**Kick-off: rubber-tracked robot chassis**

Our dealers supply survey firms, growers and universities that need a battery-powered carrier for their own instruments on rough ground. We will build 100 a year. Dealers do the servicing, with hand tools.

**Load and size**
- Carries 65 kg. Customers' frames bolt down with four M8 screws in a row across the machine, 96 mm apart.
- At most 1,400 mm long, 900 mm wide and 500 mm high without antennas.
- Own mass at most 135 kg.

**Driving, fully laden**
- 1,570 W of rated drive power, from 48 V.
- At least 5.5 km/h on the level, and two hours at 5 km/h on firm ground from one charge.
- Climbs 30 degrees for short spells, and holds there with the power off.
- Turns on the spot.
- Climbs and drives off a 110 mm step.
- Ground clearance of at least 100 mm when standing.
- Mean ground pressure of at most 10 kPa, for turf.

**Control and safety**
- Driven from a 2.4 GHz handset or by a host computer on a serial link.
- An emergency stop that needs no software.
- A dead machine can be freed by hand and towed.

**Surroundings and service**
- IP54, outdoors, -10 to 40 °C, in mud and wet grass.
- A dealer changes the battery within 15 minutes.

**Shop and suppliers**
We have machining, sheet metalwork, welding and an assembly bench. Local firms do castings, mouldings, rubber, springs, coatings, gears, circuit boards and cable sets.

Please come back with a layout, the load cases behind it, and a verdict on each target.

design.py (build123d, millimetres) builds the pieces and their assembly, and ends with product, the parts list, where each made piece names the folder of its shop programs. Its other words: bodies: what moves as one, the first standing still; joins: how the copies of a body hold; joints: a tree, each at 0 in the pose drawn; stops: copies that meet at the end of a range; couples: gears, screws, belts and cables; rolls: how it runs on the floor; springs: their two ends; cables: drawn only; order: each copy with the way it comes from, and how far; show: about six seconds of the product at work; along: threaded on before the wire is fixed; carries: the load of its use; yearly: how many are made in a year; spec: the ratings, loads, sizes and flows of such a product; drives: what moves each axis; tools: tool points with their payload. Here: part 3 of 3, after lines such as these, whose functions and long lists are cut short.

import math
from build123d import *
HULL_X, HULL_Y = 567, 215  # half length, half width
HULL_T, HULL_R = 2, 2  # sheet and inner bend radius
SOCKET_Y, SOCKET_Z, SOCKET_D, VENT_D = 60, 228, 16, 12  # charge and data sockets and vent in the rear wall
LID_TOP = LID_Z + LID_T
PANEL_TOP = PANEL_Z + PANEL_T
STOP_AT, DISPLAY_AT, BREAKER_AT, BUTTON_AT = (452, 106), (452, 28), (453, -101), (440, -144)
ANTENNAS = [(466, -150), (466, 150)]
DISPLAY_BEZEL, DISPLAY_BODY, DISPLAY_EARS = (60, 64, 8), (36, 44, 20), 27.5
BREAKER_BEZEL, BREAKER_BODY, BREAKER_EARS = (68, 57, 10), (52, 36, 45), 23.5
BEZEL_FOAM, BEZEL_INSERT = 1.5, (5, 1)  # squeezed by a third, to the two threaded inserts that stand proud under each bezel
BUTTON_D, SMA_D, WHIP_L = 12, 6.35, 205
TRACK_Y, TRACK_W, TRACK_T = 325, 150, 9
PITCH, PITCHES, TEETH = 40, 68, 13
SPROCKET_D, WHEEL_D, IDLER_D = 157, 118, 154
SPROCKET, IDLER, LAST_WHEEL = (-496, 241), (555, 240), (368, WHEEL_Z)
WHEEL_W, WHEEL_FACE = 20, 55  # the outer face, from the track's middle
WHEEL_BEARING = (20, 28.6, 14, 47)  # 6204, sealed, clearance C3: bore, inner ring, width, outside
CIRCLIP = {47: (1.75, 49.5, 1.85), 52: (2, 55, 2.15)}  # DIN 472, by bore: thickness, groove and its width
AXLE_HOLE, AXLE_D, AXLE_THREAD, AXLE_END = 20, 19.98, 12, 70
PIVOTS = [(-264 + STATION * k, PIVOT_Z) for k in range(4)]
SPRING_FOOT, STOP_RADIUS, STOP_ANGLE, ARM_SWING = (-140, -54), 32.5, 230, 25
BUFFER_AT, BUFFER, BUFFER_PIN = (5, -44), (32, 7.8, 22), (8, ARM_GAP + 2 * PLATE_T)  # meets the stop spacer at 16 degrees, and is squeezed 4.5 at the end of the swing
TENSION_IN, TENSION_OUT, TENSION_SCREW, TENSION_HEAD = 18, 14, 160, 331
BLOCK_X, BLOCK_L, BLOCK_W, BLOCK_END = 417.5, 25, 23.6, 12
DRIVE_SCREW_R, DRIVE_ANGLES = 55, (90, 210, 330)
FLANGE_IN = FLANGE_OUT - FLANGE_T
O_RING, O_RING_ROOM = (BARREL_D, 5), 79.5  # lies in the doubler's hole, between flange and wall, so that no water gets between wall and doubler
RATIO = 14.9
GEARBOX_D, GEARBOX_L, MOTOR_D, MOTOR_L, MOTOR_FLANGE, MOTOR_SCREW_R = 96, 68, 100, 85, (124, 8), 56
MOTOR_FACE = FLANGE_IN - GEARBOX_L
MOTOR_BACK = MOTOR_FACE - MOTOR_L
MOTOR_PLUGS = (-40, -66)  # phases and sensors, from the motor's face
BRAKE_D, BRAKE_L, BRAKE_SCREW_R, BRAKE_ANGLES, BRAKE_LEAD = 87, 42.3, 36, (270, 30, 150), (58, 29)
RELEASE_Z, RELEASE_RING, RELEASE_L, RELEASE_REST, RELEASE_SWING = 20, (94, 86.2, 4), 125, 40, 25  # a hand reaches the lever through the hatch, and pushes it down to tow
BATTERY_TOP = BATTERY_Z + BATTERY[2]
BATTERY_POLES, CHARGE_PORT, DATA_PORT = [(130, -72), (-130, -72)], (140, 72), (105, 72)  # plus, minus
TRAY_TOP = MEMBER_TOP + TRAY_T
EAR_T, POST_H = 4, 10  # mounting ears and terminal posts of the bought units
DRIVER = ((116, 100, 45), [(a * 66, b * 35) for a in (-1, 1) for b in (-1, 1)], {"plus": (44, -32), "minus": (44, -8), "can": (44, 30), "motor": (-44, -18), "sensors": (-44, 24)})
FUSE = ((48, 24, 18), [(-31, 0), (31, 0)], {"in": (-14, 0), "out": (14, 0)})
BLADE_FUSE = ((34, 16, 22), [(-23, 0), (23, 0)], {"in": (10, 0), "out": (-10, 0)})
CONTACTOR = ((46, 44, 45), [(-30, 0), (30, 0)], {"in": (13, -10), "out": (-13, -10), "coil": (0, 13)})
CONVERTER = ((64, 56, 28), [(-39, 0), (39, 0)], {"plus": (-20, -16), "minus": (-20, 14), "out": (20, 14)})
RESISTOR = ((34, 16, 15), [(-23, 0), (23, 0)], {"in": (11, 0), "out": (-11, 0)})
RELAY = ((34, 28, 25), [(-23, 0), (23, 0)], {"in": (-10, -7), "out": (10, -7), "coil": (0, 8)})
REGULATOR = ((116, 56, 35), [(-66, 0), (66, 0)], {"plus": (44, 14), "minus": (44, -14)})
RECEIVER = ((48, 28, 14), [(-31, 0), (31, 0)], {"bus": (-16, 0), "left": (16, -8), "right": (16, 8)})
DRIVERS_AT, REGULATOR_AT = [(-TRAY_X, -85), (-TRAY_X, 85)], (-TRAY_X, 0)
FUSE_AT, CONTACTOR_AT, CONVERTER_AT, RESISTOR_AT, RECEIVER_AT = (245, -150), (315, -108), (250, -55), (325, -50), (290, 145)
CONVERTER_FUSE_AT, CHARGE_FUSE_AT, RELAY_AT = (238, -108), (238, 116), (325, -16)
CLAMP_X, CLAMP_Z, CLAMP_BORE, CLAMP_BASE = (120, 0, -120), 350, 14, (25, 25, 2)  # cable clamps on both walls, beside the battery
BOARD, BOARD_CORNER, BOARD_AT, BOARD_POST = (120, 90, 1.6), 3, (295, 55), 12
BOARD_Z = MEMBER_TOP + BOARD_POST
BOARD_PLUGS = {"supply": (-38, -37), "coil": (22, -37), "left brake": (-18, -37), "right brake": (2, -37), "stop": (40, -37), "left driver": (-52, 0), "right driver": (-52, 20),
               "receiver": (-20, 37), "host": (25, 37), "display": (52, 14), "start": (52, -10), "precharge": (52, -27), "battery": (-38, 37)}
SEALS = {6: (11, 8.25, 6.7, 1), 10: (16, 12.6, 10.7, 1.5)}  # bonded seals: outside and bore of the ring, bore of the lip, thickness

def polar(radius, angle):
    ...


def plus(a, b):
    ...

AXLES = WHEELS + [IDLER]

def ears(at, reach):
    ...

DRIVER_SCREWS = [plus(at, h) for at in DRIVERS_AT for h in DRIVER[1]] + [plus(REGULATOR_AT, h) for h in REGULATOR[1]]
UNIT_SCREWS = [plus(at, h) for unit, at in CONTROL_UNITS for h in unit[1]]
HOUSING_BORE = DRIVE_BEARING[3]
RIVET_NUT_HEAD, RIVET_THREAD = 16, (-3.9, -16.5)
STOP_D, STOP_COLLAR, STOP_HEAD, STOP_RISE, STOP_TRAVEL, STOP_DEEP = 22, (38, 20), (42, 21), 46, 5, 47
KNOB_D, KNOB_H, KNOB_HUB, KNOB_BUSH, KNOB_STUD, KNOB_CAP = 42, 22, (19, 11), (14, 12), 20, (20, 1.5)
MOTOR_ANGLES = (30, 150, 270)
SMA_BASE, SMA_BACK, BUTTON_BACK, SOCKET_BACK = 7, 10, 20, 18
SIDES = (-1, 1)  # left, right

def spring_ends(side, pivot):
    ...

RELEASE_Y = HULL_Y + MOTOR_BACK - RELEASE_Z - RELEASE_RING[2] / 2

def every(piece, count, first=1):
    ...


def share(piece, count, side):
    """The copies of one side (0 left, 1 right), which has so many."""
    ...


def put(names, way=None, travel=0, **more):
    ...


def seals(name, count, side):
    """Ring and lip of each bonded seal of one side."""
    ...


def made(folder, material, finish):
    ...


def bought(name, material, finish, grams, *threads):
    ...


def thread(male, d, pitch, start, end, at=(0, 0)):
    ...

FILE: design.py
STEEL, ALUMINIUM, SHEET_ALUMINIUM, FREE_STEEL, ACETAL = "mild steel S235", "aluminium 6061-T6", "aluminium 5052-H32", "free-cutting steel 11SMnPb30", "acetal (POM)"
S355, C45, SHAFT_STEEL, STAINLESS, SPRING_STEEL, FOAM = "structural steel S355", "steel C45", "alloy steel 42CrMo4", "stainless steel 303", "spring steel", "foam"
BLACK, ANODISED = "#1b1c20 paint", "#1b1c20 anodised aluminium"
MOTOR = "brushless motor 48 V 785 W, 3000 rpm, 2.5 N m, with Hall sensors, winding thermistor and 1024-line encoder"
GEARBOX = "planetary gearbox 14.9:1, two stages, 70 N m, hollow output 20"
BRAKE = "spring-applied brake 4 N m, 24 V 20 W, bore 14, 87 x 42.3, with steel flange and latching hand release"
DAMPER = "rotary oil damper 40 mm, 2.5 N m at 20 rpm, 15 N m at most, both ways, keyed bore 18, with torque arm"
STOP = "emergency stop button 22 mm, 42 mm head, twist release, 2 NC, IP65"
BREAKER = "main switch, DC circuit breaker 80 V 63 A, with splash cover"
DISPLAY = "battery display, LCD module 5 V 0.2 W, IP65"
BUTTON = "sealed start button M12, momentary, 24 V 2 A, IP65"
SMA = "SMA bulkhead antenna socket with seal"
KNOB = "star knob 42, low, M8x20 stud"
VENT = "pressure vent M12 with membrane, IP67"
BEARING_6204 = "ball bearing 6204-2RS C3, 20 x 47 x 14, sealed both sides, greased for life"
BEARING_6205 = "ball bearing 6205-2RS, 25 x 52 x 15, sealed both sides, greased for life"
BEARING_STEEL = "bearing steel 100Cr6"

PIECES = {
    **{name: made(name.lower().replace(" ", "_"), material, finish) for material, finish, names in (
        (STEEL, BLACK, ("Hull tub", "Front plate", "Rear plate", "Chin plate", "Cross member", "Battery tray", "Battery strap", "Handle", "Deck", "Long rim", "Short rim")),
        (S355, BLACK, ("Wall doubler", "Cross tie", "Handle pad", "Deck rest", "Lid rest", "Standoff")),
        (SHEET_ALUMINIUM, BLACK, ("Lid",)),
        (ALUMINIUM, ANODISED, ("Cross bar", "Bar seat", "Arm plate", "Wheel bracket", "Axle spacer", "Wheel sleeve", "Idler sleeve", "Idler carrier", "Tension block")),
        (ALUMINIUM, ANODISED, [f"{side} {end} side plate" for side in ("Left", "Right") for end in ("outer", "inner")]),
        (ALUMINIUM, "aluminium", ("Bearing housing",)),
        (SHEET_ALUMINIUM, "#e4e6ea anodised aluminium", ("Control panel",)),
        (SHEET_ALUMINIUM, "aluminium", ("Driver tray", "Control tray")),
        (FREE_STEEL, "black zinc steel", ("Frame spacer", "Spring anchor", "Spring pin", "Sprocket sleeve")),
        (STAINLESS, "stainless steel", ("Pivot pin",)),
        (C45, "zinc steel", ("Axle", "Sprocket hub")),
        (SHAFT_STEEL, "nickel", ("Drive shaft",)),
        (ACETAL, "#1b1c20 plastic", ("Road wheel", "Idler wheel", "Sprocket")),
        (SPRING_STEEL, "zinc steel", ("Spring",)),
        (FOAM, "black foam", ("Deck gasket", "Lid gasket", "Ring gasket", "Panel gasket", "Battery pad")),
        ("FR4", "green", ("Main board",))) for name in names},
    **{name: {"bought": size, "finish": "zinc steel" if size[:3] == "ISO" else "steel"} for size, names in (
        ("ISO4762 M4x10", ("Unit screw, nylon patch",)), ("ISO4017 M4x50", ("Brake screw, thread lock",)), ("ISO4762 M6x12", ("Tray screw, thread lock",)),
        ("ISO4762 M6x16", ("Bar screw, thread lock", "Tongue screw, nylon patch")), ("ISO4762 M6x20", ("Motor screw, thread lock",)),
        ("ISO4762 M8x16", ("Frame screw, thread lock", "Arm screw, thread lock")), ("ISO4762 M8x20", ("Hub screw, thread lock",)),
        ("ISO4762 M8x60", ("Sprocket screw, thread lock", "Pivot screw, thread lock")), ("ISO4762 M10x30", ("Drive screw, thread lock",)),
        ("ISO7380 M3x8", ("Panel screw, thread lock", "Bezel screw, nylon patch", "Board screw, nylon patch")),
        ("ISO7089 M8", ("Sprocket washer",)), ("ISO7089 M10", ("Lid washer",)), ("CLINCH M4", ("Clinch nut M4",)), ("CLINCH M6", ("Clinch nut M6",)),
        (f"STANDOFF M3x{BOARD_POST}", ("Board standoff",))) for name in names},
    "Wheel bearing inner ring": bought(BEARING_6204, BEARING_STEEL, "steel", 29), "Wheel bearing outer ring": bought(BEARING_6204, BEARING_STEEL, "steel", 77),
    "Drive bearing inner ring": bought(BEARING_6205, BEARING_STEEL, "steel", 35), "Drive bearing outer ring": bought(BEARING_6205, BEARING_STEEL, "steel", 93),
    "Track": bought(f"endless rubber track {TRACK_W} x {PITCH} x {PITCHES}, with aramid cord, as sold for robots", "rubber NR", "#222326 rubber", 6100),
    **{f"{name} seal {part}": bought(f"bonded seal washer M{m}, {SEALS[m][0]} across, nitrile", material, finish, round(grams * part_of_it, 2))
       for name, m, grams in (("Bar", 6, 0.35), ("Drive", 10, 0.95))
       for part, material, finish, part_of_it in (("ring", "zinc steel", "zinc steel", 0.93), ("lip", "rubber NBR", "black rubber", 0.07))},
    "Hub washer": bought("hardened washer DIN 6340 M8, 8.4 x 23 x 4", "steel, hardened", "zinc steel", 11),
    "Deck spacer": bought("round spacer for M8, 16 across, 2 long", "zinc steel", "zinc steel", 2.3),
    "Buffer": bought("polyurethane buffer ring 32 x 22, for an 8 mm pin, 90 Shore A", "polyurethane rubber", "black rubber", 20),
    "Buffer pin": {"bought": f"ISO2338 {BUFFER_PIN[0]}x{BUFFER_PIN[1]}", "finish": "black zinc steel"},
    "Panel spacer": bought("round spacer for M3, 6 across, 2 long", "aluminium", "aluminium", 0.1),
    "Cable clamp": bought(f"self-adhesive cable clamp that opens, for bundles to {CLAMP_BORE} mm, base 25 x 25", "pa6", "black plastic", 2),
    "Housing O-ring": {"bought": f"ORING {O_RING[0]}x{O_RING[1]}"},
    "Deck screw, thread lock": {"bought": "ISO7380 M8x20", "finish": "black zinc steel"},
    "Rivet nut": bought("closed-end steel rivet nut M8, flat head 16 x 2 with a sealing ring under it, 18 long as set in 2 mm sheet", "zinc steel", "zinc steel", 8.5, thread(False, 8, 1.25, *RIVET_THREAD)),
    "Axle nut, thread lock": bought("serrated flange nut M12, class 8, zinc plated, DIN 6923", "steel, class 8", "zinc steel", 22.3, thread(False, AXLE_THREAD, 1.75, 0, 12)),

    "Tension screw": bought(f"socket cap screw M10 x {TENSION_SCREW}, threaded to the head, with nylon locking patch, class 8.8", "steel, class 8.8", "zinc steel", 92, thread(True, 10, 1.5, 0, -TENSION_SCREW)),
    **{name: {**bought("bore circlip DIN 472 {} x {}, groove {} x {}".format(bore, *CIRCLIP[bore]), "spring steel", "blackened spring steel", grams), "flexible": True}
       for name, bore, grams in (("Wheel circlip", WHEEL_BEARING[3], 6.5), ("Housing circlip", HOUSING_BORE, 8.8))},
    "Pivot bush": bought("flanged composite bush 18 x 20 x 12, flange 26", "mild steel strip with sintered bronze and PTFE lining", "tin-plated steel", 7),
    "Shaft seal": bought("rotary shaft seal 25 x 52 x 7, type AS, nbr", "rubber", "black rubber", 22),
    "Drive key": bought("parallel key DIN6885 A 6 x 6 x 32, steel C45", "steel C45", "bright steel", 8.7),
    "Damper key": bought("parallel key DIN6885 A 5 x 5 x 12, steel C45", "steel C45", "bright steel", 2.1),
    "Damper case": bought(DAMPER, "zinc", "black paint", 95), "Damper rotor": bought(DAMPER, "steel", "blackened steel", 37),
    "Star knob": bought(KNOB, "pa6, glass-filled", "black plastic", 18), "Knob stud": bought(KNOB, "zinc steel", "zinc steel", 22, thread(True, 8, 1.25, 0, -KNOB_STUD)),
    "Motor stator": bought(MOTOR, "aluminium, steel and copper", "black paint", 2500, *[thread(False, 4, 0.7, MOTOR_BACK, MOTOR_BACK + 12, polar(BRAKE_SCREW_R, a)) for a in BRAKE_ANGLES]),
    "Motor rotor": bought(MOTOR, "steel", "bright steel", 850),
    "Gearbox case": bought(GEARBOX, "aluminium and steel", "aluminium", 1500, *[thread(False, 10, 1.5, FLANGE_IN, FLANGE_IN - 18, polar(DRIVE_SCREW_R, a)) for a in DRIVE_ANGLES],
                           *[thread(False, 6, 1, MOTOR_FACE, MOTOR_FACE + 14, polar(MOTOR_SCREW_R, a)) for a in MOTOR_ANGLES]),
    "Gearbox output": bought(GEARBOX, "steel", "bright steel", 800), "Gearbox input": bought(GEARBOX, "steel", "bright steel", 200),
    "Brake body": bought(BRAKE, "mild steel S235", "zinc steel", 1083), "Brake disc": bought(BRAKE, "steel hub, aluminium disc with linings", "black linings", 80),
    "Brake lever": bought(BRAKE, "mild steel S235", "red paint", 68),
    "Battery": bought("LiFePO4 battery 48 V 24 Ah, with BMS protection, thermistor, CAN port and two handles, 80 A", "lithium cells in a plastic case", "#27508f plastic", 9800),
    "Motor driver": bought("brushless motor driver 48 V, 25 A lasting, 50 A peak, CAN, with 24 V enable and thermistor inputs", "aluminium", "dark grey paint", 650),
    "Shunt regulator": bought("shunt regulator 48 V, clamps at 60 V, with 4 ohm dump resistor, 900 W for 5 s", "aluminium", "dark grey paint", 420),
    "Fuse": bought("bolt-down fuse 60 A 80 V in its covered holder", "pa6", "black plastic", 60),
    "Converter fuse": bought("blade fuse 5 A 80 V in its covered holder", "pa6", "black plastic", 20),
    "Charge fuse": bought("blade fuse 10 A 80 V in its covered holder", "pa6", "black plastic", 20),
    "Contactor": bought("DC contactor 100 A, coil 24 V 4 W", "pa6", "grey plastic", 220),
    "Converter": bought("DC-DC converter 48 V to 24 V, 72 W, potted", "aluminium", "aluminium", 190),
    "Precharge resistor": bought("wirewound resistor 15 ohm 25 W, aluminium housed", "aluminium", "brass", 25),
    "Precharge relay": bought("relay 10 A 80 V DC, coil 24 V 1 W, with mounting ears", "pa6", "black plastic", 40),
    "Radio receiver": bought("radio receiver 2.4 GHz, 5 V, serial bus, two outside antennas", "abs", "black plastic", 20),
    "Emergency stop body": bought(STOP, "zinc", "chrome", 45, thread(True, STOP_D, 1.5, -13, -0.5)), "Emergency stop head": bought(STOP, "aluminium", "#d0201a plastic", 25),
    "Emergency stop nut": bought(STOP, "pa6", "grey plastic", 4, thread(False, STOP_D, 1.5, 0, 6)), "Emergency stop contacts": bought(STOP, "pa6", "grey plastic", 28),
    "Emergency stop seal": bought("flat rubber sealing ring 22 x 30 x 1.25, as sold with the stop button", "rubber NBR", "black rubber", 0.5),
    "Battery display": bought(DISPLAY, "abs", "black plastic", 35, *[thread(False, 3, 0.5, 0, 6, at) for at in ears((0, 0), DISPLAY_EARS)]),
    "Display glass": bought(DISPLAY, "pc", "#8db354 plastic", 4),
    "Main breaker": bought(BREAKER, "pa6", "black plastic", 130, *[thread(False, 3, 0.5, 0, 6, at) for at in ears((0, 0), BREAKER_EARS)]),
    "Breaker toggle": bought(BREAKER, "pa6", "#d8433c plastic", 8), "Breaker cover": bought(BREAKER, "pc", "clear", 7),
    **{f"{unit} gasket": bought(f"EPDM foam gasket {bezel[0]} x {bezel[1]} x {BEZEL_FOAM}, as sold with the {unit.lower()}", FOAM, "black foam", grams)
       for unit, bezel, grams in (("Display", DISPLAY_BEZEL, 0.3), ("Breaker", BREAKER_BEZEL, 0.4))},
    "Start button": bought(BUTTON, "stainless steel", "stainless steel", 9, thread(True, BUTTON_D, 0.75, -12, 0)), "Start button nut": bought(BUTTON, "brass", "nickel", 1.5, thread(False, BUTTON_D, 0.75, 0, 3)),
    "Antenna socket": bought(SMA, "brass", "brass", 12, thread(True, SMA_D, 0.706, -SMA_BACK, 0), thread(True, SMA_D, 0.706, SMA_BASE, SMA_BASE + 6)),
    "Antenna nut": bought(SMA, "brass", "brass", 0.5, thread(False, SMA_D, 0.706, 0, 2)),
    "Antenna": bought("whip antenna 2.4 GHz, SMA, 205 mm", "tpe", "black plastic", 28, thread(False, SMA_D, 0.706, 0, 7)),
    "Charge socket": bought("charge socket M16, 2 poles, 10 A, IP67, with cap", "zinc", "black plastic", 22, thread(True, SOCKET_D, 1, -12, 0)),
    "Data socket": bought("serial data socket M16, 4 poles, IP67, with cap", "zinc", "black plastic", 20, thread(True, SOCKET_D, 1, -12, 0)),
    "Socket nut": bought("panel nut M16 x 1", "brass", "nickel", 3, thread(False, SOCKET_D, 1, 0, 3)),
    "Vent": bought(VENT, "pa6", "black plastic", 3, thread(True, VENT_D, 1.5, -10, 0)), "Vent nut": bought(VENT, "pa6", "black plastic", 1, thread(False, VENT_D, 1.5, 0, 3)),
}

PIECES["Tension block"]["threads"] = [{"male": False, "d": 10, "pitch": 1.5, "from": [-BLOCK_L / 2, 0, 0], "to": [BLOCK_L / 2, 0, 0]}]

ABOVE, BELOW, AHEAD, BEHIND = (0, 0, 1), (0, 0, -1), (-1, 0, 0), (1, 0, 0)
MOTOR_TORQUE, MOTOR_RPM, GEAR_EFFICIENCY = 2.5, 3000, 0.9
bodies, joints, joins, stops, couples, springs, drives = {"hull": []}, [], [], [], [], [], []


def hinge(name, on, at, y, members, **more):
    bodies[name] = members
    joints.append({"name": name, "type": "hinge", "on": on, "moves": name, "at": [at[0], y, at[1]], "axis": [0, 1, 0], **more})


def track_unit(k):
    """Bodies, joints and joins of one side; returns the steps that put in its drive, and those that build and hang its frame."""
    s, side = SIDES[k], ("left", "right")[k]
    out, inward, y = (0, s, 0), (0, -s, 0), s * TRACK_Y

    def of(piece, count=1):
        return share(piece, count, k)

    def one(piece):
        return of(piece)[0]

    # the drive
    sprocket, keys, inner, outer = f"{side} sprocket", of("Drive key", 2), of("Drive bearing inner ring", 2), of("Drive bearing outer ring", 2)
    disc_screws, disc_washers, disc_sleeves = of("Sprocket screw, thread lock", 3), of("Sprocket washer", 3), of("Sprocket sleeve", 3)
    hinge(sprocket, "hull", SPROCKET, y, [*map(one, ("Drive shaft", "Gearbox output", "Sprocket hub", "Hub washer", "Hub screw, thread lock", "Sprocket")), *keys, *inner, *disc_sleeves, *disc_screws, *disc_washers])
    hinge(f"{side} brake lever", "hull", SPROCKET, s * RELEASE_Y, [one("Brake lever")], range=[0, RELEASE_SWING], holds_by=[one("Brake lever"), one("Brake body")])
    hinge(f"{side} rotor", "hull", SPROCKET, s * (HULL_Y + MOTOR_FACE), [*map(one, ("Motor rotor", "Gearbox input", "Brake disc"))])
    couples.append({"follows": f"{side} rotor", "drive": sprocket, "ratio": RATIO, "between": [one("Gearbox input"), one("Gearbox output")], "unit": True})
    rated = MOTOR_TORQUE * RATIO * GEAR_EFFICIENCY
    drives.append({"joint": sprocket, "by": [one("Motor stator"), one("Motor rotor")], "rated": round(rated, 1), "peak": round(2 * rated), "speed": round(6 * MOTOR_RPM / RATIO), "brake": True})
    joins.extend([[piece, one("Drive shaft"), "press"] for piece in (*inner, one("Sprocket hub"))] + [[bush, one("Sprocket"), "press"] for bush in disc_sleeves] + [[one("Shaft seal"), one("Bearing housing"), "press"]])
    drive_steps = [
        {"group": f"{side} housing", "steps": [put(one("Bearing housing")), put(one("Housing O-ring"), out, 120)]}, put(f"@{side} housing", path=[[0, -s * 140, 0], [78, 0, 54], [0, 0, 200]]),
        {"group": f"{side} gearmotor", "steps": [
            put([*map(one, ("Gearbox case", "Gearbox output", "Gearbox input"))]), put([one("Motor stator"), one("Motor rotor")], inward, 40), put(of("Motor screw, thread lock", 3), inward, 110),
            put([*map(one, ("Brake body", "Brake disc", "Brake lever"))], inward, 40), put(of("Brake screw, thread lock", 3), inward, 60)]},
        put(f"@{side} gearmotor", path=[[0, -s * 3.5, 0], [74, 0, 51], [0, -s * 16, 0], [0, 0, 200]]),
        *[put(seal, out, 120) for seal in seals("Drive", 3, k)], put(of("Drive screw, thread lock", 3), out, 150),
        {"group": f"{side} shaft", "steps": [put(one("Drive shaft")), put([inner[0], outer[0]], inward, 70), put([inner[1], outer[1]], out, 90), put(keys[0], ABOVE, 30)]},
        put(f"@{side} shaft", out, 170), put(one("Housing circlip"), out, 70), put(one("Shaft seal"), out, 70), put(keys[1], ABOVE, 200),
        put(one("Sprocket hub"), out, 50), put(one("Hub washer"), out, 20), put(one("Hub screw, thread lock"), out, 30),
        {"group": f"{side} drum", "steps": [put(one("Sprocket")), put(disc_sleeves, out, 80)]}, put(f"@{side} drum", out, 130), put(disc_washers, out, 30), put(disc_screws, out, 90)]

    # the frame is built on its outer plate, from the rear forward
    plate, plain, screws, pins, bushes = [f"{side.title()} {end} side plate-1" for end in ("outer", "inner")], of("Frame spacer", 7), of("Frame screw, thread lock", 22), of("Pivot pin", 5), of("Pivot bush", 10)
    spacers = plain[:4] + of("Spring anchor", 4) + plain[4:]
    arms, axles, nuts, sleeves = of("Arm plate", 8) + of("Wheel bracket", 2), of("Axle", 6), of("Axle nut, thread lock", 12), of("Wheel sleeve", 10) + of("Idler sleeve", 2)
    discs, rings, races, clips = of("Road wheel", 10) + of("Idler wheel", 2), of("Wheel bearing inner ring", 12), of("Wheel bearing outer ring", 12), of("Wheel circlip", 12)
    joins.extend([[bush, arm, "press"] for bush, arm in zip(bushes, arms)] + [[race, disc, "press"] for race, disc in zip(races, discs)])

    def on_axle(n):
        return [axles[n], *nuts[2 * n:2 * n + 2], *sleeves[2 * n:2 * n + 2], *rings[2 * n:2 * n + 2]]

    def spacer(*numbers):
        return [put([spacers[n] for n in numbers], inward, 60), put([screws[2 * n] for n in numbers], out, 30)]

    steps = [put(plate[0]), *spacer(8, 9, 10)]
    for n in (4, 3, 2, 1, 0):
        name, leaves, between = f"{side} arm {n + 1}", arms[2 * n:2 * n + 2], of("Axle spacer", 5)[n]
        leaf = [[{"group": f"{name} plate {e + 1}", "steps": [put(leaves[e]), put(bushes[2 * n + e], way, 15)]}] for e, way in enumerate((out, inward))]
        if n == 4:
            steps += [*leaf[0], put(f"@{name} plate 1", inward, 60), put(pins[n], inward, 60), put(one("Tension block"), inward, 60),
                      *leaf[1], put(f"@{name} plate 2", inward, 60), put(between, (0, 0, -1), 60)]
            continue
        case, rotor, horn, horn_screws, spring = of("Damper case", 4)[n], of("Damper rotor", 4)[n], of("Spring pin", 4)[n], of("Arm screw, thread lock", 8)[2 * n:2 * n + 2], of("Spring", 4)[n]
        buffer, buffer_pin = of("Buffer", 4)[n], of("Buffer pin", 4)[n]
        joins.extend([buffer_pin, piece, "press"] for piece in (*leaves, buffer))
        # drawn on its lower stop; standing with the track taut, the front arm rises 6 degrees empty and 12 laden
        hinge(name, "hull", PIVOTS[n], y, [*leaves, *bushes[2 * n:2 * n + 2], case, buffer, buffer_pin, horn, *horn_screws, between, *on_axle(n)], range=[0, ARM_SWING])
        stops.extend({"joint": name, "at": at, "between": [leaves[0], spacers[n]]} for at in (0, ARM_SWING))
        foot, tip = spring_ends(s, PIVOTS[n])
        springs.append({"copy": spring, "from": ["hull", foot], "to": [name, tip]})
        steps += [*spacer(n, 4 + n), {"group": name, "steps": [
            put(pins[n]), put(of("Damper key", 4)[n], ABOVE, 20), put([case, rotor], out, 50), *leaf[0], put(f"@{name} plate 1", out, 30), put([horn, between, buffer_pin], inward, 50), put([spring, buffer], inward, 50),
            *leaf[1], put(f"@{name} plate 2", inward, 30), put(horn_screws[0], out, 30), put(horn_screws[1], inward, 30)]},
            put(f"@{name}", inward, 60)]
    steps += [put(plate[1], inward, 30), put(screws[1::2], inward, 30), put(one("Idler carrier"), BEHIND, 130),
              put(one("Tension screw"), path=[[-90, 0, 0], [0, 0, 120]]),
              put(axles, out, 150), put(sleeves[::2], out, 60), put(sleeves[1::2], inward, 60)]

    idler, tension = f"{side} idler", f"{side} tension screw"
    bodies[idler], bodies[tension] = [one("Idler carrier"), *on_axle(5)], [one("Tension screw")]
    joints.append({"name": tension, "type": "screw", "on": "hull", "moves": tension, "at": [BLOCK_X, y, IDLER[1]], "axis": [1, 0, 0], "pitch": 1.5, "range": [-360 * TENSION_IN / 1.5, 0]})
    joints.append({"name": idler, "type": "slide", "on": "hull", "moves": idler, "at": [IDLER[0], y, IDLER[1]], "axis": [1, 0, 0], "range": [-TENSION_IN, TENSION_OUT],
                   "after": {tension: -360 * TENSION_IN / 1.5}, "holds_by": [one("Tension screw"), one("Idler carrier")]})

    # the wheels, all run by the track
    for n, at in enumerate(AXLES):
        for e, (end, way) in enumerate((("outer", out), ("inner", inward))):
            i, name = 2 * n + e, f"{side} {end} " + (f"wheel {n + 1}" if n < 5 else "idler wheel")
            hinge(name, (*[f"{side} arm {m + 1}" for m in range(4)], "hull", idler)[n], at, y + way[1] * (WHEEL_FACE - WHEEL_W / 2), [discs[i], races[i], clips[i]])
            couples.append({"follows": name, "drive": sprocket, "between": [discs[i], one("Sprocket")], "belt": one("Track"), "ratio": SPROCKET_D / (WHEEL_D if n < 5 else IDLER_D)})
            back = [-v for v in way]
            steps += [{"group": name, "steps": [put(discs[i]), put([rings[i], races[i]], back, 30), put(clips[i], back, 20)]}, put(f"@{name}", way, 50)]
    steps += [put(nuts[::2], out, 30), put(nuts[1::2], inward, 30)]
    frame_steps = [{"group": f"{side} frame", "steps": steps}, put(f"@{side} frame", out, 200), put(of("Pivot screw, thread lock", 5), out, 100)]
    return drive_steps, frame_steps


(left_drive, left_frame), (right_drive, right_frame) = track_unit(0), track_unit(1)
bodies["stop button"] = ["Emergency stop head-1"]
joints.append({"name": "stop button", "type": "slide", "on": "hull", "moves": "stop button", "at": [*STOP_AT, PANEL_TOP + STOP_RISE], "axis": [0, 0, -1], "range": [0, STOP_TRAVEL],
               "holds_by": ["Emergency stop head-1", "Emergency stop body-1"]})

# All welds are MIG: tight seams round the end plates, the doublers, the standoffs and the rim, which fill the bend reliefs and are dressed flat under the gaskets; 4 mm fillets on both faces of the cross tie; stitches elsewhere.
# The five standoffs of a side are screwed to a jig plate for welding, which keeps their tips in place and their shoulders in one plane.
joins += [[piece, "Hull tub-1", "weld"] for piece in ("Front plate-1", "Rear plate-1", "Chin plate-1", "Battery tray-1", *every("Wall doubler", 2), *every("Cross member", 4), *every("Deck rest", 2), *every("Standoff", 10))]
joins += [[standoff, f"Wall doubler-{k + 1}", "weld"] for k in (0, 1) for standoff in share("Standoff", 5, k)] + [["Chin plate-1", "Front plate-1", "weld"]]
joins += [[piece, doubler, "weld"] for piece in ("Front plate-1", "Rear plate-1", "Cross tie-1", *every("Cross member", 4)) for doubler in every("Wall doubler", 2)]
joins += [["Cross tie-1", share("Standoff", 5, k)[0], "weld"] for k in (0, 1)]
joins += [[piece, "Rear plate-1", "weld"] for piece in ("Handle-1", *every("Handle pad", 2))]
joins += [[rim, "Deck-1", "weld"] for rim in every("Long rim", 2) + every("Short rim", 2)] + [[short, long, "weld"] for short in every("Short rim", 2) for long in every("Long rim", 2)]
joins += [[rest, piece, "weld"] for rest in every("Lid rest", 2) for piece in ("Deck-1", *every("Long rim", 2))]
joins += [[nut, "Hull tub-1", "crimp"] for nut in every("Rivet nut", 8)] + [[nut, f"Short rim-{1 + n // 2}", "crimp"] for n, nut in enumerate(every("Rivet nut", 4, 9))]
MEMBER_OF_NUT = list(zip(every("Clinch nut M6", 10), (2, 2, 1, 1, 3, 3, 4, 4, 2, 3)))
joins += [[nut, f"Cross member-{n}", "press"] for nut, n in MEMBER_OF_NUT]
joins += [[nut, "Driver tray-1", "press"] for nut in every("Clinch nut M4", len(DRIVER_SCREWS))] + [[nut, "Control tray-1", "press"] for nut in every("Clinch nut M4", len(UNIT_SCREWS), len(DRIVER_SCREWS) + 1) + every("Board standoff", 4)]
LID_LINING = ["Lid gasket-1", *every("Ring gasket", 4), *every("Lid washer", 8)]
joins += [["Deck gasket-1", piece, "glue"] for piece in ("Hull tub-1", "Front plate-1", "Rear plate-1")] + [[piece, "Lid-1", "glue"] for piece in LID_LINING] + [["Panel gasket-1", "Deck-1", "glue"]]
joins += [[pad, "Battery tray-1" if n < 4 else "Battery strap-1", "glue"] for n, pad in enumerate(every("Battery pad", 6))] + [[clamp, "Hull tub-1", "glue"] for clamp in every("Cable clamp", 6)]

order = [
    put("Hull tub-1"), put("Wall doubler-1", (0, 1, 0), 40), put("Wall doubler-2", (0, -1, 0), 40), put("Battery tray-1", ABOVE, 260),
    *[step for n, way in ((2, AHEAD), (1, AHEAD), (3, BEHIND), (4, BEHIND)) for step in (
        {"group": f"member {n}", "steps": [put(f"Cross member-{n}"), put([nut for nut, m in MEMBER_OF_NUT if m == n], BELOW, 15)]}, put(f"@member {n}", way, 420))],
    put("Cross tie-1", path=[[0, 0, 134], [-420, 0, 0]]), *[put(share("Standoff", 5, k), (0, s, 0), 30) for k, s in enumerate(SIDES)], put("Chin plate-1", AHEAD, 150),
    put("Front plate-1", AHEAD, 100), put("Rear plate-1", BEHIND, 100), put("Handle-1", BEHIND, 30), put(every("Handle pad", 2), path=[[-110, 0, 0], [0, 0, 220]]), put(every("Deck rest", 2), ABOVE, 20),
    put(every("Rivet nut", 8), ABOVE, 30),
    put(["Charge socket-1", "Data socket-1", "Vent-1"], BEHIND, 30), put([*every("Socket nut", 2), "Vent nut-1"], path=[[-110, 0, 0], [0, 0, 180]]),
    *left_drive, *right_drive, *left_frame, *right_frame,
    put("Track-1", in_place="wound"), put("Track-2", in_place="wound"),  # endless: slipped on from the side with the idler's axle run in and both its wheels off, which then go back on inside the loop
    *[put(share("Cable clamp", 3, k), path=[[0, -s * 50, 0], [0, 0, 60]]) for k, s in enumerate(SIDES)],
    put(every("Battery pad", 4), ABOVE, 260), put("Battery-1", ABOVE, 260),
    {"group": "drivers", "steps": [put("Driver tray-1"), put(every("Clinch nut M4", len(DRIVER_SCREWS)), BELOW, 10), put([*every("Motor driver", 2), "Shunt regulator-1"], ABOVE, 20),
                                   put(every("Unit screw, nylon patch", len(DRIVER_SCREWS)), ABOVE, 70)]}, put("@drivers", ABOVE, 160),
    {"group": "controls", "steps": [
        put("Control tray-1"), put(every("Clinch nut M4", len(UNIT_SCREWS), len(DRIVER_SCREWS) + 1) + every("Board standoff", 4), BELOW, 20),
        put(["Fuse-1", "Converter fuse-1", "Charge fuse-1", "Contactor-1", "Converter-1", "Precharge resistor-1", "Precharge relay-1", "Radio receiver-1", "Main board-1"], ABOVE, 30),
        put(every("Unit screw, nylon patch", len(UNIT_SCREWS), len(DRIVER_SCREWS) + 1) + every("Board screw, nylon patch", 4), ABOVE, 70)]}, put("@controls", ABOVE, 160),
    {"group": "strap", "steps": [put("Battery strap-1"), put(every("Battery pad", 2, 5), BELOW, 60)]}, put("@strap", ABOVE, 160), put(every("Tray screw, thread lock", 10), ABOVE, 160),
    put("Deck gasket-1", ABOVE, 20), put(every("Deck spacer", 8), ABOVE, 20),
    {"group": "deck", "steps": [put("Deck-1"), put(every("Lid rest", 2), ABOVE, 30), put(every("Long rim", 2), ABOVE, 30), put("Short rim-1", AHEAD, 60), put("Short rim-2", BEHIND, 60), put(every("Rivet nut", 4, 9), ABOVE, 30),
                                *[put(f"Bar seat-{k + 1}", (0, -s, 0), 50) for k, s in enumerate(SIDES)],
                                *[put(names, (0, s, 0), 40) for k, s in enumerate(SIDES) for names in (*seals("Bar", 2, k), share("Bar screw, thread lock", 2, k))],
                                put("Cross bar-1", ABOVE, 30), put(every("Tongue screw, nylon patch", 4), ABOVE, 30)]},
    put("@deck", ABOVE, 30), put(every("Deck screw, thread lock", 8), ABOVE, 50), put("Panel gasket-1", ABOVE, 40), put(every("Panel spacer", 6), ABOVE, 40),
    {"group": "panel", "steps": [
        put("Control panel-1"), put("Emergency stop seal-1", ABOVE, 10), put(["Emergency stop body-1", "Emergency stop head-1"], ABOVE, 30), put("Emergency stop nut-1", BELOW, 20), put("Emergency stop contacts-1", BELOW, 20),
        put(["Display gasket-1", "Breaker gasket-1"], ABOVE, 20),
        put(["Battery display-1", "Display glass-1"], ABOVE, 40), put(["Main breaker-1", "Breaker toggle-1", "Breaker cover-1"], ABOVE, 60), put(every("Bezel screw, nylon patch", 4), BELOW, 60),
        put(["Start button-1", *every("Antenna socket", 2)], ABOVE, 60), put(["Start button nut-1", *every("Antenna nut", 2)], BELOW, 60)]},
    put("@panel", ABOVE, 90), put(every("Panel screw, thread lock", 6), ABOVE, 60), put(every("Antenna", 2), ABOVE, 50),
    {"group": "lid", "steps": [put("Lid-1"), put(LID_LINING, BELOW, 20)]}, put("@lid", ABOVE, 210),
    *[put([f"Star knob-{n}", f"Knob stud-{n}"], ABOVE, 30) for n in range(1, 5)],
]


def terminal(unit, at, name):
    return (*plus(at, unit[2][name]), TRAY_TOP + unit[0][2] + POST_H)


def plug(name):
    return (*plus(BOARD_AT, BOARD_PLUGS[name]), BOARD_Z + BOARD[2])


def clamps(side, y, z, xs=CLAMP_X):
    """The way of one cable through the clamps of a wall, so far beside and above their middle."""
    return [(x, side * (HULL_Y - HULL_T - CLAMP_BASE[2] - 0.5 - CLAMP_BORE / 2 - y), CLAMP_Z + z) for x in xs]


def lead(d, colour, start, end, height, *via, arrive=BELOW):
    """A cable that rises from its start, runs at that height over the points (x, y) and through the clamps (x, y, z) given, and arrives at its end."""
    flat = [Vector(*p[:2]) for p in (start, *via, end)]
    first, last, span = (flat[1] - flat[0]).normalized(), (flat[-1] - flat[-2]).normalized(), (flat[-1] - flat[0]).length
    bend = 5 * d + 6
    run = [flat[0] + first * bend, *via, *[flat[-1] - last * bend] * (arrive != BEHIND)] if via or span > 2.6 * bend else [(flat[0] + flat[-1]) / 2]
    ways = [first, *[((b - a).normalized() + (c - b).normalized()).normalized() for a, b, c in zip(flat, flat[1:], flat[2:])], last]
    middle = [(p, (math.copysign(1, w.X), 0, 0)) if p in via and len(p) == 3 else ((*tuple(p)[:2], height), tuple(w)) for p, w in zip(run, ways)]
    return {"d": d, "finish": f"{colour} rubber", "through": [["hull", [round(v, 2) for v in p], [round(v, 3) for v in w]] for p, w in [(start, ABOVE), *middle, (end, arrive)]]}


PLUS_POLE, MINUS_POLE, CHARGE_PLUG, DATA_PLUG = [(*p, BATTERY_TOP + POST_H) for p in BATTERY_POLES + [CHARGE_PORT, DATA_PORT]]
BREAKER_IN, BREAKER_OUT = [(BREAKER_AT[0] - BREAKER_BODY[0] / 2, BREAKER_AT[1] + y, PANEL_TOP - BREAKER_BODY[2] + 9) for y in (-10, 10)]
STOP_TERMINALS = [(STOP_AT[0] - 9.85, STOP_AT[1] + y, PANEL_TOP - STOP_DEEP + 8) for y in (-12, 12)]
CHARGE_PINS = [(HULL_X - SOCKET_BACK, SOCKET_Y + y, SOCKET_Z) for y in (3, -3)]

# Rails: 48 V from the battery, 38 A rated and 76 A peak, through the 60 A fuse and the main breaker; the contactor passes it to the drivers.
#        Behind the breaker a 5 A fuse feeds the relay and resistor that precharge the drivers, and the converter: 24 V 3 A for main board, brakes, contactor coil and relay coil.
#        The shunt regulator lies on the drivers' side of the contactor, and takes the braking current when the contactor or the battery's protection opens.
#        5 V 0.5 A and 3.3 V 0.1 A from the main board, for receiver, display and controller.
# Motors: each on its driver by a 3 x 4 mm2 cable; Hall sensors, thermistor and encoder by a screened cable to the same driver, which cuts the current back as the winding gets hot;
#        each driver by a lead with CAN and its enable wire to the main board.
# Brakes, contactor coil and relay coil: each by a twin lead on its own switched output of the main board, clamped at 30 V so that it drops in about 30 ms. Their 24 V and the drivers'
#        enable pass both contacts of the stop button, which the main board joins in series, so either one cuts the drives and drops the brakes. The controller reads that 24 V behind both contacts, and once it is back waits for the start button;
#        it then closes the relay for half a second, and the contactor only if both drivers report their full voltage. Drivers that answer before that show a welded contact.
# Battery: its protection board by a CAN lead to the main board, which shows the charge on the display, and slows or stops the robot when the pack is hot or too full for braking current.
# Receiver, display, start button and data socket: one lead each to the main board. Antennas: coaxial leads to the receiver. Charge socket: to the battery's charge port, through a 10 A fuse.
# The main board's plugs differ in series or pin count wherever their pin-outs differ, so the supply lead fits no output, and no output's lead fits the supply.
# Power runs along the left wall and signals along the right, so that the battery lifts out. The leads to the panel have 150 mm to spare, which is not drawn
cables = [
    lead(6, "red", PLUS_POLE, terminal(FUSE, FUSE_AT, "in"), 330),
    lead(6, "red", terminal(FUSE, FUSE_AT, "out"), BREAKER_IN, 325, (370, -140), arrive=BEHIND),
    lead(6, "red", terminal(CONTACTOR, CONTACTOR_AT, "in"), BREAKER_OUT, 340, arrive=BEHIND),
    *[lead(6, "red", terminal(CONTACTOR, CONTACTOR_AT, "out"), terminal(DRIVER, at, "plus"), CLAMP_Z + z - 3, *clamps(-1, -0.8, z), *via)
      for at, z, via in zip(DRIVERS_AT, (-3.1, 3.1), ([(-185, -185)], [(-190, -160)]))],
    *[lead(6, "black", MINUS_POLE, terminal(DRIVER, at, "minus"), 333) for at in DRIVERS_AT],
    lead(3, "red", terminal(CONTACTOR, CONTACTOR_AT, "in"), terminal(BLADE_FUSE, CONVERTER_FUSE_AT, "in"), 322, (292, -97)),
    lead(2.5, "red", terminal(BLADE_FUSE, CONVERTER_FUSE_AT, "out"), terminal(RELAY, RELAY_AT, "in"), 308),
    lead(2.5, "red", terminal(RELAY, RELAY_AT, "out"), terminal(RESISTOR, RESISTOR_AT, "in"), 293),
    lead(3, "grey", plug("precharge"), terminal(RELAY, RELAY_AT, "coil"), 298),
    lead(4, "red", terminal(REGULATOR, REGULATOR_AT, "plus"), terminal(DRIVER, DRIVERS_AT[1], "plus"), 316),
    lead(4, "black", terminal(REGULATOR, REGULATOR_AT, "minus"), terminal(DRIVER, DRIVERS_AT[0], "minus"), 316, (-250, -54)),
    lead(3, "purple", DATA_PLUG, plug("battery"), 335),
    lead(2.5, "red", terminal(CONTACTOR, CONTACTOR_AT, "out"), terminal(RESISTOR, RESISTOR_AT, "out"), 313),
    lead(3, "red", terminal(BLADE_FUSE, CONVERTER_FUSE_AT, "out"), terminal(CONVERTER, CONVERTER_AT, "plus"), 298),
    lead(3, "black", MINUS_POLE, terminal(CONVERTER, CONVERTER_AT, "minus"), 340, *clamps(-1, 4.2, 0, CLAMP_X[1::-1]), (190, -160)),
    lead(4, "grey", terminal(CONVERTER, CONVERTER_AT, "out"), plug("supply"), 303),
    lead(4, "grey", plug("coil"), terminal(CONTACTOR, CONTACTOR_AT, "coil"), 324),
    *[lead(4, "yellow", plus(plug("stop"), (x, 0, 0)), end, 333, arrive=BEHIND) for x, end in zip((-2.5, 2.5), STOP_TERMINALS)],
    *[lead(9, "orange", terminal(DRIVER, at, "motor"), (SPROCKET[0], s * (HULL_Y + MOTOR_FACE + MOTOR_PLUGS[0]), SPROCKET[1] + MOTOR_D / 2 + POST_H), 346) for s, at in zip(SIDES, DRIVERS_AT)],
    *[lead(5, "grey", terminal(DRIVER, at, "sensors"), (SPROCKET[0], s * (HULL_Y + MOTOR_FACE + MOTOR_PLUGS[1]), SPROCKET[1] + MOTOR_D / 2 + POST_H), 328) for s, at in zip(SIDES, DRIVERS_AT)],
    *[lead(4, "grey", plug(f"{side} brake"), (SPROCKET[0], s * (HULL_Y + MOTOR_BACK - BRAKE_LEAD[1]), SPROCKET[1] + BRAKE_LEAD[0]), 344 + 3 * s,
           (205, 150), *clamps(1, 2.2, 2.2 * s), (-185, 160), (-215, 40), (-300, 4 * s), (-400, 4 * s)) for s, side in zip(SIDES, ("left", "right"))],
    *[lead(4, "purple", plug(f"{side} driver"), terminal(DRIVER, at, "can"), 326 + 3 * s, (205, 160), *clamps(1, -2.2, 2.2 * s), (-195, 175)) for s, side, at in zip(SIDES, ("left", "right"), DRIVERS_AT)],
    lead(3, "grey", terminal(RECEIVER, RECEIVER_AT, "bus"), plug("receiver"), 288),
    lead(4, "grey", plug("display"), (DISPLAY_AT[0] - DISPLAY_BODY[0] / 2, DISPLAY_AT[1], PANEL_TOP - DISPLAY_BODY[2] + 4), 353, arrive=BEHIND),
    lead(3, "grey", plug("start"), (*BUTTON_AT, PANEL_TOP - BUTTON_BACK), 308, (400, -60), arrive=ABOVE),
    *[lead(2.5, "black", terminal(RECEIVER, RECEIVER_AT, side), (*at, PANEL_TOP - SMA_BACK), 300, *via, arrive=ABOVE) for side, at, via in zip(("left", "right"), ANTENNAS, ([(420, 60), (440, -60)], []))],
    lead(4, "grey", plug("host"), (HULL_X - SOCKET_BACK, -SOCKET_Y, SOCKET_Z), 283, (420, 30), (450, -15), arrive=BEHIND),
    lead(3, "red", plus(CHARGE_PLUG, (0, 3, 0)), terminal(BLADE_FUSE, CHARGE_FUSE_AT, "out"), 318),
    lead(3, "red", terminal(BLADE_FUSE, CHARGE_FUSE_AT, "in"), CHARGE_PINS[0], 296, (380, 105), (420, 92), arrive=BEHIND),
    lead(3, "black", plus(CHARGE_PLUG, (0, -3, 0)), CHARGE_PINS[1], 318, (300, 62), (400, 60), arrive=BEHIND),
]


def travel(turns, lifted=(), seconds=0.7):
    return {"move": {"left sprocket": -360 * turns, "right sprocket": -360 * turns, "roll": TEETH * PITCH * turns,
                     **{f"{side} arm {n}": 18 * (n in lifted) for side in ("left", "right") for n in (1, 2, 3, 4)}}, "seconds": seconds, "steady": True}


product = {
    "name": "Rubber-tracked robot chassis outdoor mobile base",
    "yearly": 100,
    "pieces": PIECES,
    "bodies": bodies,
    "joins": joins,
    "joints": joints,
    "stops": stops,
    "couples": couples,
    "springs": springs,
    "drives": drives,
    "rolls": {"along": [-1, 0, 0], "wheels": []},
    "tools": [{"on": "Lid-1", "at": [0, 0, LID_TOP], "payload_kg": 65}],
    "carries": [{"on": ["Lid-1"], "newtons": 640}],
    "cables": cables,
    "order": order,
    "show": [travel(0.5), *[travel(0.5 + n / 4, [n], 0.4) for n in (1, 2, 3, 4)], travel(2),
             {"move": {"left sprocket": -1080, "right sprocket": -360}, "seconds": 1},
             travel(0, seconds=2)],
    "spec": {"grams": 120000, "volts": 48, "watts": 1570, "ip": 54, "use": "vehicle, outdoor"},
}
